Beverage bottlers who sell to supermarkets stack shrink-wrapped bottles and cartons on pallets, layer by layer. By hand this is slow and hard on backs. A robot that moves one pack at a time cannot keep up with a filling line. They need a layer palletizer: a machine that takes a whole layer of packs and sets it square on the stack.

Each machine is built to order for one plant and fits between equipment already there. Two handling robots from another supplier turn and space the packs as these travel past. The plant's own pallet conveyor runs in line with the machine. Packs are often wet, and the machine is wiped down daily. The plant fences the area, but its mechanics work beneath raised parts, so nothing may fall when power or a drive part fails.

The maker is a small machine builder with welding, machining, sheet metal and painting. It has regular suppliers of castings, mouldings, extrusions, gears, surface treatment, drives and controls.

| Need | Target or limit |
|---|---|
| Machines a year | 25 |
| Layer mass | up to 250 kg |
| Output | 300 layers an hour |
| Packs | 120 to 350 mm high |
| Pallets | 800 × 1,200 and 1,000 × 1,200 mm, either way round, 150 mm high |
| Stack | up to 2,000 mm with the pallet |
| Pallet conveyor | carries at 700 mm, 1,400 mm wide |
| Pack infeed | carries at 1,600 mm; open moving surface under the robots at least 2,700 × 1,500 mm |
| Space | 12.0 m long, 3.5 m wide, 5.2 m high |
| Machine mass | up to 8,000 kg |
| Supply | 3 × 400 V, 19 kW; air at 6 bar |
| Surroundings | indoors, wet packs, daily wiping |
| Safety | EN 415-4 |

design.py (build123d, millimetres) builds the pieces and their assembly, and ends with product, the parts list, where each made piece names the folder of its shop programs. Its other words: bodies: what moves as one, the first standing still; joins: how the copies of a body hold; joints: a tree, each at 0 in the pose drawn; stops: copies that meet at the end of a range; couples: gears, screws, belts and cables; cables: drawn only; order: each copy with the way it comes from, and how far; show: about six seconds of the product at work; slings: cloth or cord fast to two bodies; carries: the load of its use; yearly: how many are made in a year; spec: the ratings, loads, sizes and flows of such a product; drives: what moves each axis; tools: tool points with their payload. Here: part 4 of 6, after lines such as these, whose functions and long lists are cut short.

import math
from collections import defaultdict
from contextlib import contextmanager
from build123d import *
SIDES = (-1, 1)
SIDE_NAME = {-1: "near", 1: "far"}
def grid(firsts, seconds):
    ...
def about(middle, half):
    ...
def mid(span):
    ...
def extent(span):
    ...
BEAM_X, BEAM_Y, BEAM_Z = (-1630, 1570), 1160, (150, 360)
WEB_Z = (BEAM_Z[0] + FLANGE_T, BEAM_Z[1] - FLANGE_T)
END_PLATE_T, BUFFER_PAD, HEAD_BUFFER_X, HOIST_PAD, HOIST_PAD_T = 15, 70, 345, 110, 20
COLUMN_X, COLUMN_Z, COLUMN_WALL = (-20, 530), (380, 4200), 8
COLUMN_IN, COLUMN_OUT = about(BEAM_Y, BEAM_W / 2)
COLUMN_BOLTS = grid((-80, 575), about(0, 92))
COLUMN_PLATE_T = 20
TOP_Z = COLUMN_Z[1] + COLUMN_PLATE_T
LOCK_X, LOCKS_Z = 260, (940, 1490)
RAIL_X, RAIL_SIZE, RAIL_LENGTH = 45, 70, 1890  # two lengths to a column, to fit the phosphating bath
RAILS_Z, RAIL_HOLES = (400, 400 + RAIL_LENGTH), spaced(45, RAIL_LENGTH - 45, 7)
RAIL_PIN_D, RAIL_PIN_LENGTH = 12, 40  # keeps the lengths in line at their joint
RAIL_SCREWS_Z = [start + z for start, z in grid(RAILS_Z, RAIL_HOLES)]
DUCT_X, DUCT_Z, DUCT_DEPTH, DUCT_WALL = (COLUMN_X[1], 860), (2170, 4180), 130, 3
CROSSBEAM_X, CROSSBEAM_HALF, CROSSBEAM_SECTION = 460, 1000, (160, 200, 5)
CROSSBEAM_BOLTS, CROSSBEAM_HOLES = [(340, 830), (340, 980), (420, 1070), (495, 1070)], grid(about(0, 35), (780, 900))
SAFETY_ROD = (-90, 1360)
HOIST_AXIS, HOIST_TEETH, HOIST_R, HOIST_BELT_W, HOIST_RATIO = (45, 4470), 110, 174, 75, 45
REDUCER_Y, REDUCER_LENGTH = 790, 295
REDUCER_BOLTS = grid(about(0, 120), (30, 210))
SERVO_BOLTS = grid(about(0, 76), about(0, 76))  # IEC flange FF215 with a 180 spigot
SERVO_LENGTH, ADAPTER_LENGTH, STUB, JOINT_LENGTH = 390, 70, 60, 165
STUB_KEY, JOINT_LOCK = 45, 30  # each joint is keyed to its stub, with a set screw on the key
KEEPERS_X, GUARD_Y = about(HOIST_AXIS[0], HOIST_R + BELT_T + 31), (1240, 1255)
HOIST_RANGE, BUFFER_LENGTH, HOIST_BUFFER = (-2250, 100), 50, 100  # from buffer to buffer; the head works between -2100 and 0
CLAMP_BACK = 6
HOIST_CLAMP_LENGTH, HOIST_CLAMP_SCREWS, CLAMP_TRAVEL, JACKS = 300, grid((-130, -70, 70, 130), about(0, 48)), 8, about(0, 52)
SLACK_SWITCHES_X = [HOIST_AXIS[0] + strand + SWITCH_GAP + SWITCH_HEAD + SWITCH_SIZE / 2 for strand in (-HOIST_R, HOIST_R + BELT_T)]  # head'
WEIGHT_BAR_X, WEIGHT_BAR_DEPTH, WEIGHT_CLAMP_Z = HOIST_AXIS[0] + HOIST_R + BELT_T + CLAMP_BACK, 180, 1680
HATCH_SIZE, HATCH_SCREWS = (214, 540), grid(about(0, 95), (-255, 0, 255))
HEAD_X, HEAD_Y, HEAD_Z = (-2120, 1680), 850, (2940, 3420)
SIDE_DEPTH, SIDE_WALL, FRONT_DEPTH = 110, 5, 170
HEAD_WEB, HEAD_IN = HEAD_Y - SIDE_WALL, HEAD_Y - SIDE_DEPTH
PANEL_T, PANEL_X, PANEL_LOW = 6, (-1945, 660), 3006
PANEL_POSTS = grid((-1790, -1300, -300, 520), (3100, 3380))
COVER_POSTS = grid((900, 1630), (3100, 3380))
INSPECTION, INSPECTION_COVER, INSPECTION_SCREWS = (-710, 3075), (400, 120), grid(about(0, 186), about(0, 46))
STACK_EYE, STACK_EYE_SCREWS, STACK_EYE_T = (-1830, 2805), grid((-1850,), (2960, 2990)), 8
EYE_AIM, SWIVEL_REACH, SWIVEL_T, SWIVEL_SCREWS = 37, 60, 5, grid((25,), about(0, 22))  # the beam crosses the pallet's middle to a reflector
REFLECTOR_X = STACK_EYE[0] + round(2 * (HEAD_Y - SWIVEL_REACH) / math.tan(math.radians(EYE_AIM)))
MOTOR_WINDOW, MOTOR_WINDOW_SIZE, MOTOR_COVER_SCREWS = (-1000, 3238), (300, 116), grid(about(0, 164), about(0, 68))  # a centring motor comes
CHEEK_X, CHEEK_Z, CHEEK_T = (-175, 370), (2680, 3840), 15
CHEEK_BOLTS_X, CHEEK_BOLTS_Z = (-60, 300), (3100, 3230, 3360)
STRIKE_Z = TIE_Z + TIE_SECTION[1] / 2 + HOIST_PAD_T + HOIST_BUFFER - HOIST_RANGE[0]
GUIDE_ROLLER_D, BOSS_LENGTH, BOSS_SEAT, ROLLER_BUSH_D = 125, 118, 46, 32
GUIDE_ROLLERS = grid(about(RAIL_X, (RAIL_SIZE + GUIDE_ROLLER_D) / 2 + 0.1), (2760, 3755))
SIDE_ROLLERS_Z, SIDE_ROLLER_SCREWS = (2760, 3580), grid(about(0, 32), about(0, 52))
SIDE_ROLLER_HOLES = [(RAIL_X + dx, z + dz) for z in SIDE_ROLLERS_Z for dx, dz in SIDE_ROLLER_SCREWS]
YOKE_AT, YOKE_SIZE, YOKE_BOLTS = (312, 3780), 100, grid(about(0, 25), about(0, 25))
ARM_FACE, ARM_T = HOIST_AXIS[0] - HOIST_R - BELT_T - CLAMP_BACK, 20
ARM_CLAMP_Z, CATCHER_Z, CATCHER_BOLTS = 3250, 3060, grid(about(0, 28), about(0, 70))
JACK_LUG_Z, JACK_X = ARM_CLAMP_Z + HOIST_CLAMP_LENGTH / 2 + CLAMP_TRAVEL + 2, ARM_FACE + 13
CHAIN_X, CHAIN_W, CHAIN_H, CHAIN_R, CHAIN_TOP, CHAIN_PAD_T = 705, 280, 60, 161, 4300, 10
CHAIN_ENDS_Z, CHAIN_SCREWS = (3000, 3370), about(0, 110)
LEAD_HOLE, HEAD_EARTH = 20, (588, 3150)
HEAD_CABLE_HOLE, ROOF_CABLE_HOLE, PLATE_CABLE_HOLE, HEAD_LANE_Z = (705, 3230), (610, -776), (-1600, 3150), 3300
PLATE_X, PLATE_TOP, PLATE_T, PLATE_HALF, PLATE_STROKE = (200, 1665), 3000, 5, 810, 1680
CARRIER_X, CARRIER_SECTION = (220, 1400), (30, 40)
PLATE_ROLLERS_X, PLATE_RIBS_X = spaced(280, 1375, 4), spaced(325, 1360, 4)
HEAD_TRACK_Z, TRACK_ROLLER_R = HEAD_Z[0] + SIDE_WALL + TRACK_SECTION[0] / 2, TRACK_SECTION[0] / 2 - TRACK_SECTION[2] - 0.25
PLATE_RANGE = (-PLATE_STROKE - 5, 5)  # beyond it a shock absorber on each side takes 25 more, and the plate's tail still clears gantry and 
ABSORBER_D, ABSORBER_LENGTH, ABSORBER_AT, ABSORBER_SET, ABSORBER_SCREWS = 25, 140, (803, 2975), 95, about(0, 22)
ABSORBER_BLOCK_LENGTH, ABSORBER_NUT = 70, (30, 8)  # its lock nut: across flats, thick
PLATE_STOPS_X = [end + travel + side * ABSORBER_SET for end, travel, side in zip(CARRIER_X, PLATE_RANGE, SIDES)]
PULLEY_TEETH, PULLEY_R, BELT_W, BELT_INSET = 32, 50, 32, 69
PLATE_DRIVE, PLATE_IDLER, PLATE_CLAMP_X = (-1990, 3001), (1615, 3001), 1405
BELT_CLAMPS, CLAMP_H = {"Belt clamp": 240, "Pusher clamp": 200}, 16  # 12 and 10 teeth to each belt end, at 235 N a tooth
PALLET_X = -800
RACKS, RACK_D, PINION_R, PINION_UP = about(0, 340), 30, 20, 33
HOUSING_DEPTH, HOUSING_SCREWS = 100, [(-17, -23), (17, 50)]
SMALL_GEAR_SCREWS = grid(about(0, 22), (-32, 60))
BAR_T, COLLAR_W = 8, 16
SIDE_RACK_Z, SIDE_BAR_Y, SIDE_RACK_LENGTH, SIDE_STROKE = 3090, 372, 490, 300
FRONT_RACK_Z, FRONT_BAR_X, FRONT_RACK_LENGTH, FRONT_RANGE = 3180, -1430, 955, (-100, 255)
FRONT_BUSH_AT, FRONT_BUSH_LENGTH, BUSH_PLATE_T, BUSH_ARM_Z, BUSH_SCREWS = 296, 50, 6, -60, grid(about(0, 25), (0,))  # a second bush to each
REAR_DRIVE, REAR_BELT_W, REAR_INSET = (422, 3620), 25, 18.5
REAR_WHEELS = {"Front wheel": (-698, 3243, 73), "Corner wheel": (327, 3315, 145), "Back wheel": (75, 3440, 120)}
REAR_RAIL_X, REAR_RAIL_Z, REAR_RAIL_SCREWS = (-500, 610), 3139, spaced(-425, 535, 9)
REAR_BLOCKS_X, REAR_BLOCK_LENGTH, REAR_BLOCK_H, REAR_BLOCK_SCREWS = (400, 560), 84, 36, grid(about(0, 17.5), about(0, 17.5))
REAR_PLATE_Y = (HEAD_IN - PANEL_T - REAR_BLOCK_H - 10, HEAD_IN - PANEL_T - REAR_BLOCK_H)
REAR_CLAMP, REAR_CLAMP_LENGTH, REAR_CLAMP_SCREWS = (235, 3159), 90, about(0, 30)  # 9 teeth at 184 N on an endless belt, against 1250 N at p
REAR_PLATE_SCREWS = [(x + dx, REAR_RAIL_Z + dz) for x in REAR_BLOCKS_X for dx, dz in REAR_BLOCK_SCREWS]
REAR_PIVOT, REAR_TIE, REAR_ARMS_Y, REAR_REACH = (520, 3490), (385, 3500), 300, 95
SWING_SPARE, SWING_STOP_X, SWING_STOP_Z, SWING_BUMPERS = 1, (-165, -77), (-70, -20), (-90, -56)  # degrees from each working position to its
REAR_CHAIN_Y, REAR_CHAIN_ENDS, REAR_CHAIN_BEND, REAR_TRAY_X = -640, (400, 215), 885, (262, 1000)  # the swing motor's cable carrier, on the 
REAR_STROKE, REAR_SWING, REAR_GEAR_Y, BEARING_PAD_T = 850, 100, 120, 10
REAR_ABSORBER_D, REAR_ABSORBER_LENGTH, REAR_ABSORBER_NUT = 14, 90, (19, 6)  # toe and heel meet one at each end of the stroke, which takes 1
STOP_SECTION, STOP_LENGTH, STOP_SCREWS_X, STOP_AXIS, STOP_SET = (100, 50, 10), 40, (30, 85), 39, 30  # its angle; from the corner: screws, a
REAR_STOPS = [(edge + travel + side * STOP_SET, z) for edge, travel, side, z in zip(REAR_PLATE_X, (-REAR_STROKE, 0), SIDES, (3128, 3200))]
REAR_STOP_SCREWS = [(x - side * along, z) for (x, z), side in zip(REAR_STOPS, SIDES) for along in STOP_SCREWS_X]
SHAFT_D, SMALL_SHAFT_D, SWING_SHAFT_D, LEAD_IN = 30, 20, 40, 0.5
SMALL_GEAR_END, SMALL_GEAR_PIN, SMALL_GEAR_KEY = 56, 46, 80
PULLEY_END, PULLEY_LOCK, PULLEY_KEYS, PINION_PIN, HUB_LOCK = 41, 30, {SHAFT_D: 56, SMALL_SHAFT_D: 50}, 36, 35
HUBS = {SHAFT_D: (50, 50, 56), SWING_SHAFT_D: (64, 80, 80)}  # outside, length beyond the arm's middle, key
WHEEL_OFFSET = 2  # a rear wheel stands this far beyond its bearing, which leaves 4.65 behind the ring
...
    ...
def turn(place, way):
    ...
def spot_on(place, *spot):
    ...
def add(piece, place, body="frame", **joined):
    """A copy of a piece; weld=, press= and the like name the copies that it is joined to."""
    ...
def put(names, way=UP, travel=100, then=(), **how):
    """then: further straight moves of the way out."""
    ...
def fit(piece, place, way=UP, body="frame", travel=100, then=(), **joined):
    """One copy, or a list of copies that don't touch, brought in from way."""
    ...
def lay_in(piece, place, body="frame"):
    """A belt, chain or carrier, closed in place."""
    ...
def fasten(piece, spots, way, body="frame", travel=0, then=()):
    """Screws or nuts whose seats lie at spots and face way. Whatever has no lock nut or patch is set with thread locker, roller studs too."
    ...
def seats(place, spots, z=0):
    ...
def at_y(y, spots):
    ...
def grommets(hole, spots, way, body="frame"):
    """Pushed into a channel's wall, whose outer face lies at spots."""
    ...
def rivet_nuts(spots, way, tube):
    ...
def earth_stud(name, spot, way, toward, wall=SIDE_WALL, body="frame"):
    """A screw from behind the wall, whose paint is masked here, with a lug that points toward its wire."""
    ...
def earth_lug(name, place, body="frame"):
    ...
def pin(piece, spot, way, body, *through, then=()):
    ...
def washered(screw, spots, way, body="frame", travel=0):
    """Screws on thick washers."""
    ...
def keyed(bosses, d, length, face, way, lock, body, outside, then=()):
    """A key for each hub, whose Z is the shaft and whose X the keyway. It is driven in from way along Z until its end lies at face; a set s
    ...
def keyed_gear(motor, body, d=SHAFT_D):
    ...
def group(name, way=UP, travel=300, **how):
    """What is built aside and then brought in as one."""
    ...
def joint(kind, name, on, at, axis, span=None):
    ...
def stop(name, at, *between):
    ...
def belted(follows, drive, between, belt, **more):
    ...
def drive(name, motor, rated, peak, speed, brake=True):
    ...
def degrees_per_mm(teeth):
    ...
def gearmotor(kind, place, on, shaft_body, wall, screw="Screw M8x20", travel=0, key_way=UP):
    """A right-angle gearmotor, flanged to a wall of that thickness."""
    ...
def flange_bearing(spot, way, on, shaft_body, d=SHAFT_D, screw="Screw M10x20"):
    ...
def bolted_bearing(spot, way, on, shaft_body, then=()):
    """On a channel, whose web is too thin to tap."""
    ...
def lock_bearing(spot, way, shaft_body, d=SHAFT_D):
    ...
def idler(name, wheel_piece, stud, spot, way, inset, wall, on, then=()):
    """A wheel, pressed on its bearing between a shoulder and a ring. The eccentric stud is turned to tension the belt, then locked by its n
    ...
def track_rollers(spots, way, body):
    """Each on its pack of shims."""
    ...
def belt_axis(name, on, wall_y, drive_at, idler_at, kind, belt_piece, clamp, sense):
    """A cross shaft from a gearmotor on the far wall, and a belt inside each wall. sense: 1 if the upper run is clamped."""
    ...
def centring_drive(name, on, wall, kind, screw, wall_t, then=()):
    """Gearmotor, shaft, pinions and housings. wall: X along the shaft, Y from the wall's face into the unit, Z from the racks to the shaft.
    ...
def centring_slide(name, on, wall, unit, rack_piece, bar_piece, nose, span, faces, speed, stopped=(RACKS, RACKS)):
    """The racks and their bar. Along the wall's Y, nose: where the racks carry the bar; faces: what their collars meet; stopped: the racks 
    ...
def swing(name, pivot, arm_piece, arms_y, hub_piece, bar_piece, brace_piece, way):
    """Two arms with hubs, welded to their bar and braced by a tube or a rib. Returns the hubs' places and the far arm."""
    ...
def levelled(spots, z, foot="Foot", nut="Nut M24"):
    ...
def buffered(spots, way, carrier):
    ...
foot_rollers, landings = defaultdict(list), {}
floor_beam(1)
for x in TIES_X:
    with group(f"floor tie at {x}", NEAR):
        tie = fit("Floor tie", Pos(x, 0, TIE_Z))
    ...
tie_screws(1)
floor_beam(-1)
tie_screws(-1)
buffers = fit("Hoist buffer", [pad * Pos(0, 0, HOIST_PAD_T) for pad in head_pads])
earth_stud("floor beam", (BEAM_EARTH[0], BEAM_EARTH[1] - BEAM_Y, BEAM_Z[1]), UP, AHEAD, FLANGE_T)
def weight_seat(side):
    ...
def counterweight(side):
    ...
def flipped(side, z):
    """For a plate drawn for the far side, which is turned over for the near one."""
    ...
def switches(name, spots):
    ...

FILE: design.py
def raise_column(side, **how):
    name, middle = SIDE_NAME[side], Pos(0, side * BEAM_Y, 0)
    with group(f"{name} column", **how):
        tube = fit(f"{name.capitalize()} column", middle)
        fit("Column base", middle * Pos(0, 0, BEAM_Z[1]), DOWN, weld=tube)
        cap = fit("Column cap", flipped(side, TOP_Z - COLUMN_PLATE_T / 2), weld=tube)
        fit("Pulley guard", Pos(0, side * mid(GUARD_Y), 0), weld=cap)
        fit("Lock bush", [facing((LOCK_X, side * (COLUMN_OUT - 6), z), out(side)) for z in LOCKS_Z], out(side), weld=tube)
        if side < 0:
            duct = fit("Chain duct", Pos(mid(DUCT_X), -COLUMN_OUT, 0), BEHIND, weld=tube)
            fit("Chain pad", facing((CHAIN_X, DUCT_WALL - COLUMN_OUT, CHAIN_ENDS_Z[0]), FAR), FAR, weld=duct)
        with group(f"{name} rail", out(-side), 100):
            lower, upper = (Pos(RAIL_X, side * COLUMN_IN, z) * Rot(0, 0, 90 - 90 * side) for z in RAILS_Z)
            rail = fit("Guide rail", lower)
            fit(f"Pin {RAIL_PIN_D}x{RAIL_PIN_LENGTH}", upper * Pos(0, -RAIL_SIZE / 2, 0), press=rail)
            fit("Guide rail", upper)
        fasten("Sunk screw M8x80", at_y(side * (COLUMN_IN - RAIL_SIZE), grid((RAIL_X,), RAIL_SCREWS_Z)), out(-side))
        counterweight(side)
        switches(f"{name} column", [facing(spot, out(-side), (side, 0, 0)) for spot in at_y(side * COLUMN_IN, COLUMN_SWITCHES[side])])
        switches(f"{name} belt", [facing((x, side * BEAM_Y, TOP_Z), UP, FAR) for x in SLACK_SWITCHES_X])  # each sees its strand's steel cords, and loses them if it goes slack or breaks
    for x, y in COLUMN_BOLTS:
        fasten("Bolt M20x60", seats(middle, [(x, y)], COLUMN_Z[0]), UP)
        fasten("Nut M20", seats(middle, [(x, y)], WEB_Z[1]), DOWN, then=[(0, 1.5 * y, 0)])


# Loading head
FRONT_WALL = Pos(HEAD_X[0] + SIDE_WALL, 0, FRONT_RACK_Z) * Rot(0, 0, -90)


def head_frame():
    front = fit("Head front", Pos(0, 0, 0), body="hoist")
    for u in RACKS:
        arm = fit("Bush arm", FRONT_WALL * Pos(u, 0, BUSH_ARM_Z), BEHIND, "hoist", 180, weld=front)
        fit("Bush plate", FRONT_WALL * Pos(u, FRONT_BUSH_AT, 0), BEHIND, "hoist", weld=arm)
    for side in SIDES:
        with group(f"{SIDE_NAME[side]} side member", out(side)):
            member = fit(f"{SIDE_NAME[side].capitalize()} head side", Pos(0, 0, 0), body="hoist")
            fit(f"{SIDE_NAME[side].capitalize()} plate track", Pos(0, side * HEAD_WEB, HEAD_TRACK_Z), out(-side), "hoist", weld=member)
            fit("Backing strip", [Pos(x, side * (HEAD_WEB - END_PLATE_T / 2), 0) for x in CHEEK_BOLTS_X], out(-side), "hoist", weld=member)
            fit("Head cap", Pos(HEAD_X[0], side * (HEAD_Y - SIDE_DEPTH / 2), 0), AHEAD, "hoist", weld=member)
            fit("Idler pad", facing(*at_y(side * HEAD_Y, [stud_hole(PLATE_IDLER)]), out(side)), out(side), "hoist", weld=member)
            if side < 0:
                fit("Chain bracket", Pos(CHAIN_X, -HEAD_Y - 20, CHAIN_ENDS_Z[1]), NEAR, "hoist", weld=member)
        joins.append([member, front, "weld"])
    for side in SIDES:
        fit("Panel post", [facing(spot, out(side)) for spot in at_y(side * HEAD_IN, PANEL_POSTS + COVER_POSTS)], out(-side), "hoist", 250)
        fasten("Button screw M6x16", at_y(side * HEAD_Y, PANEL_POSTS + COVER_POSTS), out(side), "hoist")
        cover = facing(*at_y(side * HEAD_Y, [INSPECTION]), out(side))
        fit("Inspection cover", cover, out(side), "hoist")
        fasten("Button screw M5x8", seats(cover, INSPECTION_SCREWS, 2), out(side), "hoist")
    earth_stud("head", *at_y(-HEAD_Y, [HEAD_EARTH]), NEAR, UP, body="hoist")
    grommets(80, at_y(-HEAD_Y, [HEAD_CABLE_HOLE]), NEAR, "hoist")
    grommets(42, [(*ROOF_CABLE_HOLE, HEAD_Z[1])], UP, "hoist")
    grommets(LEAD_HOLE, at_y(HEAD_Y, [PLATE_CABLE_HOLE]), FAR, "hoist")


def end_stop(corner, end, side):
    """An angle with its shock absorber, at the end of the rear carriage's stroke that lies toward end."""
    back = (-end[0], 0, 0)
    place = facing(corner, (0, 0, end[0] * side), back)
    with group(f"{SIDE_NAME[side]} stop at {corner[0]:.0f}", out(-side), 250):
        fit("Track stop", place, body="hoist")
        absorber = fit("Rear absorber", facing(spot_on(place, STOP_SET, STOP_AXIS, 0), back), back, "hoist", REAR_ABSORBER_LENGTH)
        fit("Rear absorber nut", facing(spot_on(place, 0, STOP_AXIS, 0), end, UP), end, "hoist", REAR_ABSORBER_LENGTH)
    return absorber


def absorbers(x, end):
    """At the end of the plate's stroke that lies toward end."""
    back = (-end[0], 0, 0)
    for side in SIDES:
        place = Pos(x, side * ABSORBER_AT[0], ABSORBER_AT[1]) * Rot(0, 0, 90 - 90 * side)
        with group(f"{SIDE_NAME[side]} absorber at {x:.0f}", end, 250):
            fit("Absorber block", place, body="hoist")
            absorber = fit("Shock absorber", facing(place.position + Vector(back) * ABSORBER_SET, back), back, "hoist", ABSORBER_LENGTH)
            fit("Absorber nut", facing(place.position + Vector(back) * ABSORBER_BLOCK_LENGTH / 2, back), back, "hoist", ABSORBER_SET)
        fasten("Screw M10x25", at_y(side * HEAD_Y, [(x + dx, ABSORBER_AT[1]) for dx in ABSORBER_SCREWS]), out(side), "hoist")
    return absorber


def shuttle_plate():
    under, front_absorber = PLATE_TOP - PLATE_T, absorbers(PLATE_STOPS_X[0], AHEAD)
    with group("shuttle plate", BEHIND, extent(PLATE_X) + 50):
        sheet = fit("Shuttle plate", Pos(0, 0, PLATE_TOP), body="plate")
        carriers = fit("Plate carrier", [Pos(0, side * (PLATE_HALF - CARRIER_SECTION[0] / 2), 0) for side in SIDES], DOWN, "plate", weld=sheet)
        fit("Plate rib", [Pos(x, 0, under - 10) for x in PLATE_RIBS_X], DOWN, "plate", weld=[sheet, *carriers])
        tops = [Pos(PLATE_CLAMP_X, side * (HEAD_WEB - BELT_INSET), PLATE_DRIVE[1] + PULLEY_R - CLAMP_BACK) for side in SIDES]
        fit("Plate clamp block", tops, UP, "plate", weld=sheet)
        clamp = clamped("Belt clamp", tops, "plate")
        for side in SIDES:
            track_rollers(at_y(side * PLATE_HALF, grid(PLATE_ROLLERS_X, (HEAD_TRACK_Z,))), out(side), "plate")
    stop("plate", PLATE_RANGE[1], carriers[1], absorbers(PLATE_STOPS_X[1], BEHIND))
    stop("plate", PLATE_RANGE[0], carriers[1], front_absorber)
    joint("slide", "plate", "hoist", (mid(CARRIER_X), 0, under), BEHIND, PLATE_RANGE)
    drive("plate", belt_axis("plate", "hoist", HEAD_Y, PLATE_DRIVE, PLATE_IDLER, "Plate", "Plate belt", clamp, 1), 1400, 3500, 1450)


def clamped(piece, tops, body):
    clamps = fit(piece, tops, UP, body)
    fasten("Screw M6x30", [spot for top in tops for spot in seats(top, clamp_screws(piece), CLAMP_H)], UP, body)
    return clamps[1]


def side_panel_with_bar(side):
    name, face = SIDE_NAME[side], side * (HEAD_IN - PANEL_T)
    wall = Pos(PALLET_X, side * HEAD_IN, SIDE_RACK_Z) * Rot(0, 0, 90 - 90 * side)
    with group(f"{name} side panel", out(-side), 150):
        panel = fit(f"{name.capitalize()} side panel", Pos(0, 0, 0), body="hoist")
        fit("Bearing pad", facing(*at_y(side * HEAD_IN, [REAR_DRIVE]), out(side)), out(side), "hoist", weld=panel)
        rear_absorbers[side] = [end_stop(corner, end, side) for corner, end in zip(at_y(face, REAR_STOPS), (AHEAD, BEHIND))]
        fasten("Screw M8x16", at_y(side * HEAD_IN, REAR_STOP_SCREWS), out(side), "hoist")
        for piece, (x, z, _) in REAR_WHEELS.items():
            body = f"{name} {piece.lower()}"
            rear_wheels[side].append((body, idler(body, piece, "Short", (x, face, z), out(-side), REAR_INSET - WHEEL_OFFSET, PANEL_T, "hoist")))
        unit = centring_drive(f"{name} side bar", "hoist", wall, "Centring" if side < 0 else "Left centring", "Sunk screw M6x20", PANEL_T)
        window = facing(*at_y(face, [MOTOR_WINDOW]), out(-side))
        fit("Motor cover", window, out(-side), "hoist")
        fasten("Button screw M5x6", seats(window, MOTOR_COVER_SCREWS, 2), out(-side), "hoist")
        rail = Pos(0, face, REAR_RAIL_Z)
        inward = Rot(0, 0, 90 + 90 * side)
        runners = [add("Rear block", rail * Pos(x, 0, 0) * inward, "rear carriage") for x in REAR_BLOCKS_X]
        put([add("Rear rail", rail * Pos(mid(REAR_RAIL_X), 0, 0) * inward, "hoist"), *runners], out(-side))
        fasten("Screw M6x16", at_y(side * HEAD_IN, grid(REAR_RAIL_SCREWS, (REAR_RAIL_Z,))), out(side), "hoist")
    fasten("Sunk screw M6x20", at_y(face, PANEL_POSTS), out(-side), "hoist", 120)
    fit("Side cover", Pos(0, side * (HEAD_IN - 1), 0), out(-side), "hoist", 30, [(50, 0, 0), (0, -70 * side, 0)])  # slides in under the absorber's tail
    fasten("Button screw M6x16", at_y(side * (HEAD_IN - 2), COVER_POSTS), out(-side), "hoist")
    front_rack = [-side * RACKS[1]]  # the rear carriage runs over the other one, which has no inner collar
    centring_slide(f"{name} side bar", "hoist", wall, unit, "Side rack", "Side bar", SIDE_BAR_Y + BAR_T - HEAD_IN, (0, SIDE_STROKE), (-PANEL_T, SIDE_DEPTH), 300, (front_rack, RACKS))


def rear_bar():
    body, (x, z), (inner, outer) = "rear carriage", REAR_PIVOT, REAR_PLATE_Y
    with group(body, UP, 600):
        tie = fit("Rear tie", Pos(REAR_TIE[0], 0, REAR_TIE[1]), body=body)
        for side in SIDES:
            plate = fit(f"{SIDE_NAME[side].capitalize()} rear plate", Pos(0, 0, 0), out(side), body, weld=tie)
        mast = fit("Rear mast", Pos(0, REAR_CHAIN_Y + 105, 0), AHEAD, body, weld=tie)
        fit("Chain shelf", Pos(REAR_CHAIN_ENDS[1], REAR_CHAIN_Y, REAR_SHELF_Z), UP, body, weld=mast)
        blocks = [Pos(x, side * REAR_ARMS_Y, z) for side in SIDES]
        fit("Swing stop", blocks, DOWN, body, weld=tie)
        parked = fit("Bumper", [place * Pos(SWING_BUMPERS[0], 0, SWING_STOP_Z[1]) for place in blocks], UP, body)
        lowered = fit("Bumper", [place * facing((SWING_STOP_X[1], 0, SWING_BUMPERS[1]), BEHIND) for place in blocks], BEHIND, body)
        motor = gearmotor("Rear swing", facing((x, -inner, z), FAR), body, "rear bar", outer - inner, "Sunk screw M10x25")
        flange_bearing((x, inner, z), NEAR, body, "rear bar", SWING_SHAFT_D, "Screw M12x20")
        bosses, arm = swing("rear bar", Pos(x, 0, z) * Rot(0, -REAR_SWING, 0), "Rear arm", REAR_ARMS_Y, "Rear hub", "Rear blade", "Torque tube", BEHIND)
        fit("Rear swing shaft", Pos(x, 0, z), FAR, "rear bar", 2 * outer)
        lock_bearing((x, inner, z), NEAR, "rear bar", SWING_SHAFT_D)
        keyed_gear(motor, "rear bar", SWING_SHAFT_D)
        outside, _, key_length = HUBS[SWING_SHAFT_D]
        for boss in bosses:
            keyed([boss], SWING_SHAFT_D, key_length, -10, -1, HUB_LOCK, "rear bar", outside)
    span = (-SWING_SPARE, REAR_SWING + SWING_SPARE)
    joint("slide", body, "hoist", (mid(REAR_BLOCKS_X), 0, REAR_RAIL_Z), BEHIND, (-REAR_STROKE, 0))
    joint("hinge", "rear bar", body, (x, 0, z), FAR, span)
    for at, absorber in zip((-REAR_STROKE, 0), rear_absorbers[1]):
        stop(body, at, plate, absorber)
    for at, bumpers in zip(span, (parked, lowered)):
        stop("rear bar", at, arm, bumpers[1])
    drive("rear bar", motor, 690, 1200, 112)  # its brake holds 1280 N m: stripping a layer asks about 440, and the carriage's peak 1130
    for side in SIDES:
        fasten("Screw M6x20", at_y(side * inner, REAR_PLATE_SCREWS), out(-side), body)
        clamp = fit("Rear clamp", Pos(REAR_CLAMP[0], side * (outer + 17.5), REAR_CLAMP[1]), AHEAD, body, then=[(0, -70 * side, 0)])
        fasten("Screw M6x25", at_y(side * inner, moved(grid(REAR_CLAMP_SCREWS, (0,)), REAR_CLAMP)), out(-side), body)
    return clamp


def rear_drive(clamp):
    body, (x, z), belt_y = "rear shaft", REAR_DRIVE, HEAD_IN - PANEL_T - REAR_INSET
    axle = Pos(x, REAR_GEAR_Y, z) * Rot(0, 0, -90)
    sleeve = facing(axle.position, NEAR, BEHIND)
    motor = put([add("Rear gearmotor", axle, "hoist"), add("Rear gear output", sleeve, body)], BEHIND, 30)
    fasten("Screw M6x20", [spot_on(axle, u, -HOUSING_DEPTH / 2 - 10, w) for u, w in SMALL_GEAR_SCREWS], AHEAD, "hoist")
    bosses = [facing((x, side * belt_y, z), out(-side), BEHIND) for side in SIDES]
    pulleys = fit("Rear pulley", bosses, UP, body)
    fit("Rear drive shaft", Pos(x, 0, z) * Rot(0, 90, 0), FAR, body, 2 * HEAD_Y)
    keyed([sleeve], SMALL_SHAFT_D, SMALL_GEAR_KEY, SMALL_GEAR_END, 1, SMALL_GEAR_PIN, body, 36)
    joint("hinge", body, "hoist", (x, 0, z), FAR)
    for side, boss, pulley in zip(SIDES, bosses, pulleys):
        keyed([boss], SMALL_SHAFT_D, PULLEY_KEYS[SMALL_SHAFT_D], PULLEY_END, 1, PULLEY_LOCK, body, 36)
        seat = (x, side * (HEAD_IN + BEARING_PAD_T), z)
        flange_bearing(seat, out(side), "hoist", body, SMALL_SHAFT_D, "Screw M8x20")
        lock_bearing(seat, out(side), body, SMALL_SHAFT_D)
        belt = lay_in("Rear belt", Pos(0, side * belt_y, 0), "hoist")
        for wheel_body, made in rear_wheels[side]:
            belted(wheel_body, body, (made, pulley), belt, **({"crossed": True} if "back" in wheel_body else {}))
    belted(body, "rear carriage", (pulleys[1], clamp), belt, ratio=-degrees_per_mm(PULLEY_TEETH))
    drive("rear carriage", motor, 1250, 2500, 800)


def cheek(side):
    face = side * (HEAD_Y + CHEEK_T)
    with group(f"{SIDE_NAME[side]} cheek", out(side)):
        plate = fit("Cheek", Pos(0, side * (HEAD_Y + CHEEK_T / 2), 0), body="hoist")
        fit("Roller boss", [facing(spot, out(side)) for spot in at_y(side * HEAD_Y, GUIDE_ROLLERS)], out(-side), "hoist", 130, weld=plate)
        arm = fit("Hoist arm", Pos(ARM_FACE - ARM_T / 2, 0, 0) * Rot(0, 0, 90 - 90 * side), out(side), "hoist", weld=plate)
        jacks = [Pos(JACK_X, side * BEAM_Y + y, JACK_LUG_Z) for y in JACKS]
        fit("Jack lug", jacks, BEHIND, "hoist", 50, weld=arm)
        fit("Switch flag", Pos(0, face + side * FLAG_REACH / 2, FLAG_Z), out(side), "hoist", weld=plate)
        pad = fit("Hoist pad", Pos(HEAD_BUFFER_X, side * (HEAD_Y + CHEEK_T / 2), STRIKE_Z), DOWN, "hoist", weld=plate)
        fit("Side roller", [facing((RAIL_X, face, z), out(side)) for z in SIDE_ROLLERS_Z], out(side), "hoist", 200)
        fasten("Screw M10x30", at_y(side * HEAD_Y, SIDE_ROLLER_HOLES), out(-side), "hoist")
        fit("Guide roller", [facing(spot, out(side)) for spot in at_y(side * (HEAD_Y + BOSS_LENGTH), GUIDE_ROLLERS)], out(side), "hoist", 80)
        fasten("Nut M24", at_y(side * (HEAD_Y + SEAT_Z), GUIDE_ROLLERS), out(-side), "hoist", 100)  # locks the eccentric once the roller is set to the rail
        seat = facing((ARM_FACE, side * BEAM_Y, ARM_CLAMP_Z), BEHIND, UP)
        head_clamps[side] = fit("Head clamp", seat, BEHIND, "hoist")
        fasten("Screw M10x45", seats(seat, HOIST_CLAMP_SCREWS, 25), BEHIND, "hoist")
        for jack in jacks:  # these carry the head on the clamp, and level it
            with group(f"jack screw at {jack.position.Y:.0f}", UP, 50):
                fit("Bolt M10x60", jack * Pos(0, 0, 60 - CLAMP_TRAVEL - 2), body="hoist")
                fit("Nut M10", jack * Pos(0, 0, 30), DOWN, "hoist", 60)
        fit("Safety catcher", Pos(SAFETY_ROD[0], side * SAFETY_ROD[1], CATCHER_Z), BEHIND, "hoist")
        fasten("Screw M10x35", [(ARM_FACE - ARM_T, *spot) for spot in moved(CATCHER_BOLTS, (side * SAFETY_ROD[1], CATCHER_Z))], AHEAD, "hoist")
    fasten("Screw M12x35", at_y(face, grid(CHEEK_BOLTS_X, CHEEK_BOLTS_Z)), out(side), "hoist", 100)
    if side > 0:
        stop("hoist", HOIST_RANGE[0], pad, buffers[1])


def yoke():
    with group("yoke"):
        tube = fit("Yoke", Pos(YOKE_AT[0], 0, YOKE_AT[1]), body="hoist")
        for side in SIDES:
            fit("Yoke plate", Pos(YOKE_AT[0], side * (HEAD_Y - END_PLATE_T / 2), YOKE_AT[1]), out(side), "hoist", weld=tube)
        fit("Yoke lug", Pos(YOKE_AT[0] + YOKE_SIZE / 2, REAR_GEAR_Y, 0), BEHIND, "hoist", weld=tube)
        fit("Rear tray", Pos(0, REAR_CHAIN_Y, YOKE_AT[1] + YOKE_SIZE / 2), UP, "hoist", weld=tube)
    for side in SIDES:
        fasten("Screw M10x30", at_y(side * (HEAD_Y + CHEEK_T), moved(YOKE_BOLTS, YOKE_AT)), out(side), "hoist")


def aimed(piece, x, side, screw, wall):
    """The stack eye or its reflector, on a swivel inside that side."""
    foot = facing((x, side * HEAD_Y, STACK_EYE[1]), out(-side), (-side, 0, 0))
    head = foot * SWIVEL_HEAD
    beam, behind = turn(head, UP), turn(head, DOWN)
    with group(f"{piece.lower()} swivel", out(-side), 30):
        fit("Sensor swivel", foot, body="hoist")
        fit(piece, head * Rot(*((180, 0, 0) if side < 0 else (0, 180, 0))), behind, "hoist", 10)
        fasten("Screw M5x16", seats(head, PHOTOCELL_SCREWS, SWIVEL_T), beam, "hoist")
    fasten(screw, seats(foot, SWIVEL_SCREWS, -wall), out(side), "hoist")


weight_clamps, head_clamps, rear_absorbers, rear_wheels = {}, {}, {}, defaultdict(list)
raise_column(1)
with group("head", NEAR, 600):
    head_frame()
    shuttle_plate()
    for side in SIDES:
        side_panel_with_bar(side)
    front_unit = centring_drive("front bar", "hoist", FRONT_WALL, "Centring", "Button screw M6x20", SIDE_WALL, [(0, 0, 300)])
    bushes = [FRONT_WALL * facing((u, FRONT_BUSH_AT, 0), FAR) for u in RACKS]
    fit("Rack bush", bushes, BEHIND, "hoist")
    fasten("Screw M6x20", [spot for bush in bushes for spot in seats(bush, BUSH_SCREWS, -BUSH_PLATE_T)], AHEAD, "hoist")
    front_faces = (-SIDE_WALL, FRONT_BUSH_AT + FRONT_BUSH_LENGTH)
    centring_slide("front bar", "hoist", FRONT_WALL, front_unit, "Front rack", "Front bar", FRONT_BAR_X - BAR_T - HEAD_X[0] - SIDE_WALL, FRONT_RANGE, front_faces, 300)
    rear_clamp = rear_bar()
    for side in SIDES:
        cheek(side)
    yoke()
    rear_drive(rear_clamp)
    fit("Stack eye bracket", Pos(0, -HEAD_Y - STACK_EYE_T / 2, 0), NEAR, "hoist", 30)
    fasten("Screw M5x16", at_y(-HEAD_Y - STACK_EYE_T, STACK_EYE_SCREWS), NEAR, "hoist")
    aimed("Photocell", STACK_EYE[0], -1, "Screw M5x16", STACK_EYE_T)
    aimed("Reflector", REFLECTOR_X, 1, "Screw M5x25", CHEEK_T)
joint("slide", "hoist", "frame", (RAIL_X, 0, mid(CHEEK_Z)), UP, HOIST_RANGE)
raise_column(-1, path=[[0, 0, 240], [0, -500, 0]])

# Crossbeam and hoist drive
with group("crossbeam"):
    beam = fit("Crossbeam", Pos(CROSSBEAM_X, 0, TOP_Z + END_PLATE_T + CROSSBEAM_SECTION[1] / 2))
    fit("Crossbeam foot", [flipped(side, TOP_Z + END_PLATE_T / 2) for side in SIDES], DOWN, weld=beam)
fasten("Screw M16x35", [(x, side * y, TOP_Z + END_PLATE_T) for side in SIDES for x, y in CROSSBEAM_BOLTS], UP)


def reducer_place(side):
    return Pos(HOIST_AXIS[0], side * REDUCER_Y, HOIST_AXIS[1]) * Rot(0, 0, 90 - 90 * side)

def hoist_reducer(side, kind):
    """A reducer with its pulley, and the servo or the input adapter."""
    place, body = reducer_place(side), f"{SIDE_NAME[side]} hoist pulley"
    with group(f"{SIDE_NAME[side]} reducer", FAR):
        _, sleeve, output = put([add("Reducer case", place), add("Reducer input", place, "hoist motor"), add("Reducer output", place, body)])
        hoist_pulleys[side] = fit("Hoist pulley", place * Pos(0, BEAM_Y - REDUCER_Y, 0), out(side), body)
        fit("End washer", place * facing((0, OUTPUT_END, 0), FAR), out(side), body)
        fasten("Screw M16x40", [spot_on(place, 0, OUTPUT_END + 10, 0)], out(side), body)
        unit = put([add(f"{kind} case", place), add(f"{kind} shaft", place, "hoist motor")], out(-side))
        fasten("Screw M12x40", [spot_on(place, x, -18, z) for x, z in SERVO_BOLTS], out(-side))
        fasten("Set screw M8x10", [spot_on(place, 29, *INPUT_SCREW)], turn(place, BEHIND), "hoist motor", 130)
    joint("hinge", body, "frame", place.position, FAR)
    return sleeve, output, unit


hoist_pulleys = {}
with group("hoist drive", UP, 400):
    near_input, near_output, servo = hoist_reducer(-1, "Servo")
    link_ends = [reducer_place(side) * facing((0, -length, 0), NEAR, UP) for side, length in zip(SIDES, (SERVO_LENGTH, ADAPTER_LENGTH))]
    near_pin, far_pin = (spot_on(end, 0, 0, JOINT_LENGTH - 20) for end in link_ends)
    near_lock, far_lock = (spot_on(end, key_top(SHAFT_D) + 8, 0, JOINT_LOCK) for end in link_ends)
    with group("link shaft", FAR, 100):  # pinned on the bench, so that no bearing takes the blows
        link = fit("Link shaft", Pos(HOIST_AXIS[0], 0, HOIST_AXIS[1]), body="hoist motor")
        near_joint = fit("Shaft joint", link_ends[0], NEAR, "hoist motor")
        pin("Pin 10x50", near_pin, UP, "hoist motor", near_joint, link)
        fit("Sliding joint", link_ends[1], FAR, "hoist motor")
        pin("Pin 10x50", far_pin, UP, "hoist motor", link)
    far_input, far_output, _ = hoist_reducer(1, "Adapter")
    fasten("Set screw M6x8", [near_lock, far_lock], UP, "hoist motor")
joint("hinge", "hoist motor", "frame", (HOIST_AXIS[0], 0, HOIST_AXIS[1]), FAR)
couples.append({"follows": "hoist motor", "drive": "near hoist pulley", "ratio": HOIST_RATIO, "between": [near_input, near_output], "unit": True})
couples.append({"follows": "far hoist pulley", "drive": "hoist motor", "ratio": 1 / HOIST_RATIO, "between": [far_output, far_input], "unit": True})
drive("hoist", servo, 5800, 17000, 1200)
for side in SIDES:
    name = SIDE_NAME[side]
    for pair in (REDUCER_BOLTS[:2], REDUCER_BOLTS[2:]):
        fasten("Screw M16x50", seats(reducer_place(side), pair, 30 - REDUCER_HEIGHT), UP, then=[(side * pair[0][0] / 2, 0, 0)])
    belt = lay_in("Hoist belt", Pos(0, side * BEAM_Y, 0))
    fasten("Screw M10x45", seats(weight_seat(side), HOIST_CLAMP_SCREWS[1:-1], 25), AHEAD, f"{name} counterweight", 270, [(0, 0, 500)])  # through the key holes
    hatch = facing((COLUMN_X[0], side * BEAM_Y, WEIGHT_CLAMP_Z), AHEAD)
    fit("Hatch cover", hatch, AHEAD, travel=20, then=[(0, 250 * side, 0)])
    fasten("Button screw M6x8", seats(hatch, HATCH_SCREWS, 2), AHEAD)
    fit("Belt keeper", [facing((x, side * GUARD_Y[0], HOIST_AXIS[1]), out(-side)) for x in KEEPERS_X], UP, travel=15)
    fasten("Screw M12x35", at_y(side * GUARD_Y[1], grid(KEEPERS_X, HOIST_AXIS[1:])), out(side))
    if side < 0:
        belted("near hoist pulley", "hoist", (hoist_pulleys[side], head_clamps[side]), belt, ratio=degrees_per_mm(HOIST_TEETH))
    belted(f"{name} counterweight", f"{name} hoist pulley", (weight_clamps[side], hoist_pulleys[side]), belt, ratio=round(-1 / degrees_per_mm(HOIST_TEETH), 4))
    for body, roller in foot_rollers[side]:
        belted(body, f"{name} hoist pulley", (roller, hoist_pulleys[side]), belt)
    fit("Safety rod", Pos(SAFETY_ROD[0], side * SAFETY_ROD[1], 0), UP, travel=TOP_Z)
    for nut, z, way in (("Lock nut M20", TOP_Z, UP), ("Nut M20", BEAM_Z[0], DOWN)):
        fit(nut, facing((SAFETY_ROD[0], side * SAFETY_ROD[1], z), way), way, travel=90)


# Stands
def braced(piece, legs, middle, across, rising, way):
    """A flat bar on the faces of two legs; legs: those that it is welded to."""
    run, rise = BRACES[piece]
    spot = Vector(*middle, BRACE_Z[0] + rise / 2) + Vector(way) * (across + BRACE_SECTION[1]) / 2
    fit(piece, Pos(*spot) * Rot(0, 0, 90 * abs(way[0])) * Rot(0, -rising * math.degrees(math.atan2(rise, run)), 0), way, weld=legs)


def stand(rail_piece, rail_at, beam_piece, beams_x, leg_piece, plate_piece, legs_x, y):
    rails = {-1: fit(rail_piece, rail_at * Pos(0, -y, 0))}
    beams = fit(beam_piece, [Pos(x, 0, TABLE_Z[0]) for x in beams_x], FAR, weld=rails[-1])
    rails[1] = fit(rail_piece, rail_at * Pos(0, y, 0), FAR, weld=beams)
    legs = {(x, side): fit(leg_piece, Pos(x, side * y, 0), DOWN, weld=rails[side]) for x, side in grid(legs_x, SIDES)}
    for (x, side), leg in legs.items():
        fit(plate_piece, Pos(x, side * y, LEG_LOW - LEG_PLATE_T), DOWN, weld=leg)
    return rails, dict(zip(beams_x, beams)), legs


def table_seats(beams):
    """Rivet nuts for the tables and a return bar on each beam."""
    for x, beam in beams.items():
        top = Pos(x, 0, TABLE_Z[0])
        rivet_nuts(seats(top, grid((0,), about(0, TABLE_SCREW_Y))), UP, beam)
        fit("Return bar", top)
        fasten("Screw M5x8", seats(top, grid((0,), RETURN_BAR_SCREWS), 2), UP, travel=80)


def knee(name, side, rail):
    x, width = POSTS[name]
    outward = Pos(x, 0, 0) * Rot(0, 0, 90 - 90 * side)
    post = fit(f"{name} post", Pos(x, side * STAND_Y, 0), weld=rail)
    plates = [fit("Knee plate", outward * Pos(dx, 0, 0), UP, weld=post) for dx in about(0, (width + KNEE_T) / 2)]
    fit("Knee flange", Pos(x, side * (KNEE_IN - KNEE_FLANGE_T / 2), 0), out(-side), weld=plates)
    fit(f"{name} knee cover", outward, UP, weld=plates)
    if name == "Wide":
        fit("Profile bracket", Pos(0, side * (POST_OUT + COLUMN_OUT) / 2, PROFILE_Z), out(side), weld=post)


with group("pusher stand"):
    rails, beams, legs = stand("Stand rail", Pos(0, 0, 0), "Stand beam", STAND_BEAMS_X, "Stand leg", "Leg plate", STAND_LEGS_X, STAND_Y)
    first, second, last = STAND_LEGS_X
    for side in SIDES:
        fit("Floor link", Pos(0, side * BEAM_Y, BEAM_Z[1]), AHEAD, weld=legs[first, side])
        for name in POSTS:
            knee(name, side, rails[side])
    braced("Bay tie", [legs[second, 1], legs[last, 1]], ((second + last) / 2, STAND_Y), STAND_TUBE, 0, NEAR)
    braced("Cross tie", [legs[first, side] for side in SIDES], (first, 0), STAND_TUBE, 0, AHEAD)
    braced("Cross brace", [legs[last, side] for side in SIDES], (last, 0), STAND_TUBE, 1, BEHIND)
    for side in SIDES:
        rivet_nuts(at_y(side * POST_OUT, RAIL_NUTS), out(side), rails[side])
        screws = list(RAIL_NUTS)
        for x, z in zip(STAND_LEGS_X, (BRACE_Z[1], *BRACE_Z)):
            in_leg = moved(STRAP_SCREWS[::2] + [(0, z)], (x, 0))
            rivet_nuts(at_y(side * POST_OUT, in_leg), out(side), legs[x, side])
            screws += in_leg
        fit("Leg gusset", Pos(0, side * (POST_OUT + STRAP_T / 2), 0), out(side))
        fit("Leg strap", [Pos(x, side * (POST_OUT + STRAP_T / 2), 0) for x in (second, last)], out(side))
        braced("Bay brace", [], ((second + last) / 2, side * STAND_Y), STAND_TUBE, 1, out(side))
        fasten("Screw M8x25", at_y(side * (POST_OUT + STRAP_T), screws), out(side))
    table_seats(beams)
    levelled(grid(STAND_LEGS_X, about(0, STAND_Y)), LEG_LOW - LEG_PLATE_T)
washered("Screw M12x30", [(LINK_SCREW[0], side * BEAM_Y, BEAM_Z[1] + LINK_T) for side in SIDES], UP)

with group("grouping stand"):
    _, beams, legs = stand("End rail", Pos(0, 0, TABLE_Z[0] - END_RAIL / 2), "End beam", END_BEAMS_X, "End leg", "End leg plate", END_LEGS_X, END_STAND_Y)
    for side, rising, way in ((-1, 1, NEAR), (1, 1, FAR), (1, -1, NEAR)):
        braced("Long brace", [legs[x, side] for x in END_LEGS_X], (mid(END_LEGS_X), side * END_STAND_Y), END_TUBE, rising, way)
    braced("End brace", [legs[END_LEGS_X[1], side] for side in SIDES], (END_LEGS_X[1], 0), END_TUBE, 1, BEHIND)
    table_seats(beams)
    levelled(grid(END_LEGS_X, about(0, END_STAND_Y)), LEG_LOW - LEG_PLATE_T, "Small foot", "Nut M16")


# Belt tables
def belt_table(table):
    name, x, bed = table.lower(), table_shaft_x(table), TABLE_TOP - MAT_T - STRIP_T
    body, axle, rollers = f"{name} belt", Pos(x, 0, TABLE_SHAFT_Z), []
    ends = [Pos(end, 0, bed) * Rot(0, 0, 90 + 90 * side) for end, side in zip(TABLES[table], SIDES)]
    with group(f"{name} table", path=[[0, 0, 550], [TABLES["Grouping"][1] - TABLES[table][0], 0, 0]]):
        near = fit(f"Near {name} side", Pos(0, 0, 0))
        bearers = fit("Table bearer", [Pos(at, 0, bed) for at in table_bearers(table)], FAR, weld=near)
        bearers += fit("Nose beam", [end * Pos(NOSE_BEAM_INSET, 0, 0) for end in ends], FAR, weld=near)
        fit(f"Far {name} side", Pos(0, 0, 0), FAR, weld=bearers)
        for side in SIDES:
            grommets(LEAD_HOLE, at_y(side * TABLE_Y, table_leads(table, side)), out(side))
        fit(f"{table} strip", [Pos(0, y, bed) for y in STRIPS_Y])
        noses = [end * Pos(NOSE_INSET, 0, NOSE_R) for end in ends]
        fit("Nose bar", noses)
        fasten("Shoulder screw", seats(Pos(0, 0, 0), grid(table_bearers(table)[-2:], STRIPS_Y), bed + STRIP_T) + [spot for nose in noses for spot in seats(nose, NOSE_SCREWS, NOSE_R)], UP)
        earth_stud(table, *at_y(SIDE_WALL - TABLE_Y, [TABLE_EARTHS[table]]), FAR, AHEAD)
        for (at, z), role, way in zip(mat_rollers(table), ("snub", "tail"), (AHEAD, BEHIND)):
            turning, place = f"{name} {role} roller", Pos(at, 0, z)
            rollers.append((turning, put([add("Mat roller axle", place), add("Mat roller", place, turning)], way, 200)[1]))
            joint("hinge", turning, "frame", place.position, FAR)
            for side in SIDES:
                fasten("Screw M10x20", [(at, side * TABLE_Y, z)], out(side))
        fit("Middle bearing", axle, DOWN)
        fasten("Screw M6x20", seats(Pos(x, 0, 0), grid((0,), MID_BEARING_SCREWS), bed - NOSE_BEAM[1] - 12), DOWN)
        motor = gearmotor("Transfer" if table == "Transfer" else "Table", facing((x, -TABLE_Y, TABLE_SHAFT_Z), NEAR, DOWN), "frame", body, SIDE_WALL, key_way=AHEAD)
        bolted_bearing((x, TABLE_Y, TABLE_SHAFT_Z), FAR, "frame", body)
        bosses = [axle * facing((0, y, 0), FAR, AHEAD) for y in SPROCKETS_Y]
        sprockets = fit("Sprocket", bosses, DOWN, body, 150)
        fit("Table drive shaft", axle * Rot(0, -90, 0), FAR, body, 2 * TABLE_Y + 200)
        keyed_gear(motor, body)
        keyed(bosses, SHAFT_D, SPROCKET_KEY, SPROCKET_W / 2, 1, SPROCKET_LOCK, body, 56)
        lock_bearing((x, TABLE_Y, TABLE_SHAFT_Z), FAR, body)
    fasten("Screw M8x25", seats(Pos(0, 0, 0), grid(on_table(table, STAND_BEAMS_X + END_BEAMS_X), about(0, TABLE_SCREW_Y)), TABLE_Z[0] + SIDE_WALL), UP)
    joint("hinge", body, "frame", axle.position, FAR)
    drive(body, motor, 110, 220, 705, brake=False)
    return body, sprockets[4], rollers


def table_guide(x, side):
    name = f"{SIDE_NAME[side]} {'transfer' if x == GUIDES_X[0] else 'middle'} guide"
    wall = Pos(x, side * (TABLE_Y + GUIDE_WALL_T), GUIDE_Z) * Rot(0, 0, 90 - 90 * side) * Rot(0, 180, 0)
    with group(f"{name} unit", UP, 400):
        fit("Guide wall", wall)
        unit = centring_drive(name, "frame", wall, "Guide", "Sunk screw M6x20", GUIDE_WALL_T)
    fasten("Screw M8x25", at_y(side * (TABLE_Y + GUIDE_WALL_T), moved(GUIDE_WALL_SCREWS, (x, 0))), out(side))
    fasten("Lock nut M8", at_y(side * (TABLE_Y - SIDE_WALL), moved(GUIDE_WALL_SCREWS, (x, 0))), out(-side), travel=100, then=[(0, 0, -300)])
    centring_slide(name, "frame", wall, unit, "Guide rack", "Table guide", GUIDE_Y + BAR_T - TABLE_Y - GUIDE_WALL_T, (-GUIDE_STROKE, 0), (-GUIDE_WALL_T, HOUSING_DEPTH), 200)


table_drives = {table: belt_table(table) for table in TABLES}
for x, side in grid(GUIDES_X, SIDES):
    table_guide(x, side)
for table, (body, sprocket, rollers) in table_drives.items():
    mat = lay_in(f"{table} mat chain", Pos(0, 0, 0))
    for turning, roller in rollers:
        belted(turning, body, (roller, sprocket), mat, **({"crossed": True} if "snub" in turning else {}))
for (x, length), side in grid(EYE_RAILS.values(), SIDES):
    face = side * (TABLE_Y + EYE_RAIL_T)
    with group(f"{SIDE_NAME[side]} eye rail at {x}", out(side), 30, then=[(0, 0, 200)]):
        fit("Long eye rail" if length > 500 else "Short eye rail", Pos(x, side * (TABLE_Y + EYE_RAIL_T / 2), 0))
        fit("Photocell", facing((x, face, EYE_Z), out(side)), out(side))
        fasten("Screw M5x16", at_y(side * TABLE_Y, moved(PHOTOCELL_SCREWS, (x, EYE_Z))), out(-side))
    fasten("Button screw M5x10", at_y(face, moved(EYE_RAIL_SCREWS, (x, 0))), out(side))


# Pusher gantry
def pusher_carriage():
    body, (x, z) = "pusher", PUSHER_PIVOT
    pivot, tube_x = Pos(x, 0, z), x + PUSHER_TUBE[0]
    with group("pusher carriage", BEHIND, GANTRY_X[1] - x + 700):
        tube = fit("Pusher tube", pivot * Pos(PUSHER_TUBE[0], 0, PUSHER_TUBE[1]), body=body)
        tops = [Pos(x, side * (GANTRY_WEB - BELT_INSET), PUSHER_CLAMP_Z) for side in SIDES]
        for side, top in zip(SIDES, tops):
            plate = fit("Pusher plate", Pos(x, side * mid(PUSHER_PLATE_Y), 0), out(side), body, weld=tube)
            fit("Pusher clamp block", top, UP, body, weld=plate)
            strikers = [fit("Buffer pad", facing((x + edge, side * STRIKERS_Y, BUFFER_Z), way), way, body, weld=plate) for edge, way in zip(PUSHER_EDGES, (AHEAD, BEHIND))]
        fit("Gear lug", pivot * Pos(0, -PUSHER_LUGS_Y, 0), AHEAD, body, weld=tube)
        fit("Bearing lug", pivot * Pos(0, PUSHER_LUGS_Y, 0), AHEAD, body, weld=tube)
        posts = [pivot * Pos(PUSHER_TUBE[0], side * PUSHER_ARMS_Y, 0) for side in SIDES]
        fit("Stop post", posts, DOWN, body, weld=tube)
        mast = fit("Chain mast", Pos(tube_x - 8, TRAY_Y + 105, 0), UP, body, weld=tube)
        fit("Chain shelf", Pos(tube_x, TRAY_Y, SHELF_Z), UP, body, weld=mast)
        earth_stud(body, (tube_x, TRAY_Y + SHELF_EARTH, SHELF_Z), UP, AHEAD, 8, body)
        clamp = clamped("Pusher clamp", tops, body)
        for side, post in zip(SIDES, posts):  # the layer presses the arms on these bolts, which set the bar's height
            with group(f"{SIDE_NAME[side]} arm stop", AHEAD, 50):
                stop_bolt = fit("Bolt M12x110", pivot * facing((ARM_STOP[0] + HEXAGONS[12][2], side * PUSHER_ARMS_Y, ARM_STOP[1]), AHEAD), body=body)
                fit("Nut M12", post * facing((-STOP_POST_W / 2, 0, ARM_STOP[1]), AHEAD), BEHIND, body, 60)
        for side in SIDES:
            track_rollers([(x + dx, side * PUSHER_PLATE_Y[1], PUSHER_TRACK_Z) for dx in PUSHER_ROLLERS], out(side), body)
        motor = gearmotor("Lift", facing((x, 5 - PUSHER_LUGS_Y, z), FAR, UP), body, "pusher lift", 10, "Screw M8x25")
        flange_bearing((x, PUSHER_LUGS_Y - 5, z), NEAR, body, "pusher lift")
        bumpers = fit("Bumper", [post * Pos(0, 0, PUSHER_TUBE[1] + PUSHER_TUBE_H / 2) for post in posts], UP, body)
        bosses, arm = swing("pusher lift", pivot * Rot(0, PUSHER_TILT, 0), "Pusher arm", PUSHER_ARMS_Y, "Arm hub", "Pusher bar", "Pusher rib", AHEAD)
        fit("Pusher swing shaft", pivot, FAR, "pusher lift", 1050)
        lock_bearing((x, PUSHER_LUGS_Y - 5, z), NEAR, "pusher lift")
        keyed_gear(motor, "pusher lift")
        outside, end, key_length = HUBS[SHAFT_D]
        for boss in bosses:
            keyed([boss], SHAFT_D, key_length, end, 1, HUB_LOCK, "pusher lift", outside)
    span = (-PUSHER_TILT, PUSHER_LIFT + SWING_SPARE - PUSHER_TILT)
    joint("slide", body, "frame", (x, 0, PUSHER_TRACK_Z), BEHIND, PUSHER_RANGE)
    joint("hinge", "pusher lift", body, pivot.position, FAR, span)
    for at, met in zip(span, (stop_bolt, bumpers[1])):
        stop("pusher lift", at, arm, met)
    drive("pusher lift", motor, 450, 630, 60)
    return clamp, strikers


with group("gantry", UP, 1300):
    front = fit("Gantry front", Pos(GANTRY_X[0], 0, 0))
    buffer_seats = buffered([(GANTRY_X[0] + SIDE_WALL, *spot) for spot in FRONT_BUFFERS], BEHIND, front)
    for side in SIDES:
        with group(f"{SIDE_NAME[side]} gantry side", BEHIND):
            member = fit(f"{SIDE_NAME[side].capitalize()} gantry side", Pos(0, 0, 0))
            runway = fit("Pusher track", Pos(mid(GANTRY_TRACK_X), side * GANTRY_WEB, PUSHER_TRACK_Z) * Rot(0, 0, 90 - 90 * side), out(-side), weld=member)
            fit("End block", Pos(GANTRY_X[1] - END_PLATE_T / 2, side * (GANTRY_WEB - 50), 0), out(-side), weld=member)
            fit("Buffer block", Pos(GANTRY_X[1], side * BUFFER_BLOCK_SCREWS[0][0], 0), out(-side), weld=[member, runway])
            fit("Idler pad", facing(*at_y(side * GANTRY_Y, [stud_hole(PUSHER_IDLER)]), out(side)), out(side), weld=member)
            if side < 0:
                fit("Chain tray", Pos(0, TRAY_Y, GANTRY_Z[1]), weld=member)
        joins.append([member, front, "weld"])
    for side, hole in zip(SIDES, GANTRY_CABLE_HOLES):
        grommets(LEAD_HOLE, at_y(side * GANTRY_Y, [hole]), out(side))
    earth_stud("gantry", *at_y(-GANTRY_Y, [GANTRY_EARTH]), NEAR, DOWN)
    buffers = fit("Buffer", buffer_seats, BEHIND)
    pusher_clamp, strikers = pusher_carriage()
    stop("pusher", PUSHER_RANGE[0], strikers[0], buffers[1])
    drive("pusher", belt_axis("pusher", "frame", GANTRY_Y, PUSHER_DRIVE, PUSHER_IDLER, "Pusher", "Pusher belt", pusher_clamp, -1), 1050, 2800, 1300)
    with group("gantry back", BEHIND):
        back = fit("Gantry back", Pos(GANTRY_X[1], 0, 0))
        buffers = fit("Buffer", buffered([(GANTRY_X[1], *spot) for spot in BACK_BUFFERS], AHEAD, back), AHEAD)
    stop("pusher", PUSHER_RANGE[1], strikers[1], buffers[1])
    fasten("Screw M10x25", [(GANTRY_X[1] + GANTRY_BACK_T, *spot) for spot in BACK_SCREWS], BEHIND)
for side in SIDES:
    fit("Knee shim", [Pos(x, side * (GANTRY_Y + KNEE_SHIM_T / 2), 0) for x, _ in POSTS.values()], travel=350)
    washered("Screw M10x25", at_y(side * GANTRY_WEB, [spot for x, _ in POSTS.values() for spot in moved(KNEE_SCREWS, (x, 0))]), out(-side), travel=170)
    face = COLUMN_OUT + PROFILE_FLANGE[0]
    fit("Tie profile", Pos(0, side * COLUMN_OUT, 0) * flipped(side, PROFILE_Z), out(side))
    fasten("Screw M8x16", at_y(side * face, PROFILE_SCREWS[0]), out(side))
    washered("Screw M8x20", at_y(side * face, PROFILE_SCREWS[1]), out(side))


# Switchgear
def on_panel(x, z):
    return facing((x, DEVICE_Y, z), NEAR)


with group("switchgear frame", NEAR, 400):
    sole = fit("Sole plate", Pos(0, -BEAM_Y, BEAM_Z[1]))
    posts = fit("Switchgear post", [Pos(x, mid(RACK_POST_Y), 0) for x in RACK_POSTS_X], weld=sole)
    fit("Mounting plate", Pos(0, DEVICE_Y, 0), FAR, weld=posts)
    fit("Filler strip", Pos(0, RACK_POST_Y[0], 0), NEAR, weld=posts[0])
    fit("Inverter", [on_panel(x, INVERTER_Z) for x in INVERTERS_X], NEAR)
    fit("Fieldbus station", on_panel(DEVICE_X, MODULE_Z), NEAR)
    fit("Valve terminal", on_panel(DEVICE_X, VALVES_Z), NEAR)
    fit("Stop button", on_panel(DEVICE_X, STOP_Z), NEAR)
    fasten("Screw M6x16", at_y(DEVICE_Y + BOARD_T, DEVICE_HOLES + moved(grid(about(0, 20), (0,)), (DEVICE_X, STOP_Z))), FAR)
    sockets = [facing(spot, FAR) for spot in at_y(DEVICE_Y + BOARD_T, SOCKETS)]
    fit("Cabinet socket", sockets, FAR)
    fasten("Screw M4x12", [spot for socket in sockets for spot in seats(socket, grid(SOCKET_SCREWS, (0,)), 8)], FAR)
    air_x = RACK_POSTS_X[1] + 40
    rivet_nuts([(air_x, mid(RACK_POST_Y), AIR_Z + z) for z in AIR_SCREWS], BEHIND, posts[1])
    fit("Air unit", Pos(air_x, mid(RACK_POST_Y), AIR_Z), BEHIND)
    fasten("Screw M8x25", [(air_x + 6, mid(RACK_POST_Y), AIR_Z + z) for z in AIR_SCREWS], BEHIND)
fasten("Screw M12x25", seats(Pos(0, -BEAM_Y, RACK_Z[0]), SOLE_SCREWS), UP)
box = on_panel(DEVICE_X, BOX_Z)
fit("Junction box", box, NEAR, travel=200)
fasten("Button screw M6x16", seats(box, BOX_SCREWS, BOX_WALL), NEAR)
fasten("Lock nut M6", seats(box, BOX_SCREWS, -BOARD_T), FAR)
fit("Entry strip", box * Pos(*BOX_OUTLET, 0), NEAR, travel=150)
earth_stud("box", spot_on(box, *BOX_EARTH, BOX_WALL), NEAR, UP, BOX_WALL + BOARD_T)
fit("Terminal strip", box * Pos(0, TERMINALS_Z, 14), NEAR, travel=150)
fasten("Screw M6x12", seats(box, grid(TERMINAL_SCREWS, (TERMINALS_Z,)), 18), NEAR)
fit("Sensor board", box * Pos(*PCB_AT, 14), NEAR, travel=150)
fasten("Screw M3x8", seats(box, moved(PCB_HOLES, PCB_AT), 15.6), NEAR)
with group("box lid", NEAR, 100):
    fit("Box lid", box * Pos(0, 0, BOX_DEPTH))
    earth_lug("lid", facing(spot_on(box, *LID_EARTH, BOX_DEPTH), FAR, DOWN))
fasten("Button screw M6x16", seats(box, LID_SCREWS, BOX_DEPTH + BOX_WALL), NEAR)


# Cable carriers
def hang(piece, clamp, place, ends, screws):
    """ends: for each foot its body, the seat of its clamp and the screw."""
    carrier = lay_in(piece, place, ends[0][0])
    slings.append([carrier, ends[0][0], ends[1][0]])
    for body, seat, screw in ends:
        fit(clamp, seat, turn(seat, UP), body, 25, clamp=carrier)
        fasten(screw, seats(seat, grid(screws, (0,)), 4), turn(seat, UP), body)


CHAIN_Y, foot = DUCT_WALL + CHAIN_PAD_T - COLUMN_OUT + CHAIN_H / 2 + CHAIN_R, CHAIN_R + CHAIN_H / 2 - 8
hang("Hoist carrier", "Hoist carrier clamp", Pos(CHAIN_X, CHAIN_Y, CHAIN_TOP), [
    ("frame", facing((CHAIN_X, CHAIN_Y - foot, CHAIN_ENDS_Z[0]), FAR), "Screw M6x20"),
    ("hoist", facing((CHAIN_X, CHAIN_Y + foot, CHAIN_ENDS_Z[1]), NEAR), "Screw M6x20")], CHAIN_SCREWS)
hang("Pusher carrier", "Pusher carrier clamp", facing((TOP_CHAIN_BEND, TRAY_Y, TOP_CHAIN_Z + TOP_CHAIN_R), BEHIND), [
    ("frame", facing((TOP_CHAIN_ENDS[0], TRAY_Y, GANTRY_Z[1] + 12), UP, FAR), "Screw M6x30"),
    ("pusher", facing((TOP_CHAIN_ENDS[1], TRAY_Y, SHELF_Z + 8), UP, FAR), "Screw M6x20")], TOP_CHAIN_SCREWS)
fasten("Lock nut M6", [(TOP_CHAIN_ENDS[0], TRAY_Y + y, GANTRY_Z[1] - SIDE_WALL) for y in TOP_CHAIN_SCREWS], DOWN, travel=15, then=[(0, 200, 0)])
tray = REAR_CHAIN_Z - TOP_CHAIN_H / 2
hang("Rear carrier", "Pusher carrier clamp", facing((REAR_CHAIN_BEND, REAR_CHAIN_Y, REAR_CHAIN_Z + TOP_CHAIN_R), BEHIND), [
    ("hoist", facing((REAR_CHAIN_ENDS[0], REAR_CHAIN_Y, tray + 8), UP, FAR), "Screw M6x25"),
    ("rear carriage", facing((REAR_CHAIN_ENDS[1], REAR_CHAIN_Y, REAR_SHELF_Z + 8), UP, FAR), "Screw M6x20")], TOP_CHAIN_SCREWS)
fasten("Lock nut M6", [(REAR_CHAIN_ENDS[0], REAR_CHAIN_Y + y, tray - 4) for y in TOP_CHAIN_SCREWS], DOWN, "hoist", 15, [(200, 0, 0)])


# ---------------------------------------------------------------- cables and hoses
# They are tied to the members every 300 and to both feet of each carrier; the ties are left out
SIGNAL, EARTH, AIR, BUS, SAFE = "grey rubber", "green rubber", "blue rubber", "#6b3fa0 rubber", "yellow rubber"
YOKE_CABLE_Z, TABLE_ENTRY_X, CONTROL_Y = REAR_DRIVE[1] + GUIDE_MOTOR_AT[1], 1560, DEVICE_BACK_Y - 15
PCB_LEAD_Y, PCB_LEAD_Z = DEVICE_Y - 22, BOX_Z + PCB_AT[1] + PCB_ROW + 4
AIR_PORT = (RACK_POSTS_X[1] + 140, mid(RACK_POST_Y) + 62, AIR_Z - 20)


def run(d, *route, finish="black rubber"):
    """Straight from corner to corner, with bends of three diameters' radius. A name in the route is the body that carries what follows."""
    body, corners = "frame", []
    for item in route:
        if isinstance(item, str):
            body = item
        else:
            corners.append((body, Vector(item)))
    ways = [(b - a).normalized() for (_, a), (_, b) in zip(corners, corners[1:])]
    through = [(*corners[0], ways[0])]
    for (body, corner), before, after in zip(corners[1:], ways, ways[1:]):
        back = 3.1 * d * math.tan(math.radians(before.get_angle(after)) / 2)
        through += [(body, corner - before * back, before), (body, corner + after * back, after)] if back > 0.5 else [(body, corner, after)]
    through.append((*corners[-1], ways[-1]))
    return {"d": d, "finish": finish, "through": [[body, rounded(spot), rounded(way)] for body, spot, way in through]}


def lead(k, *route, **look):
    """The cable that leaves the box at terminal k."""
    return run(LEADS_D[k], *route, **look)


def lug(name, stand_off=40):
    """The last two corners of a wire to an earth stud."""
    return [spot_on(earths[name], *(Vector(LUG_END) + Vector(ahead, 0, 0))) for ahead in (stand_off, 0)]
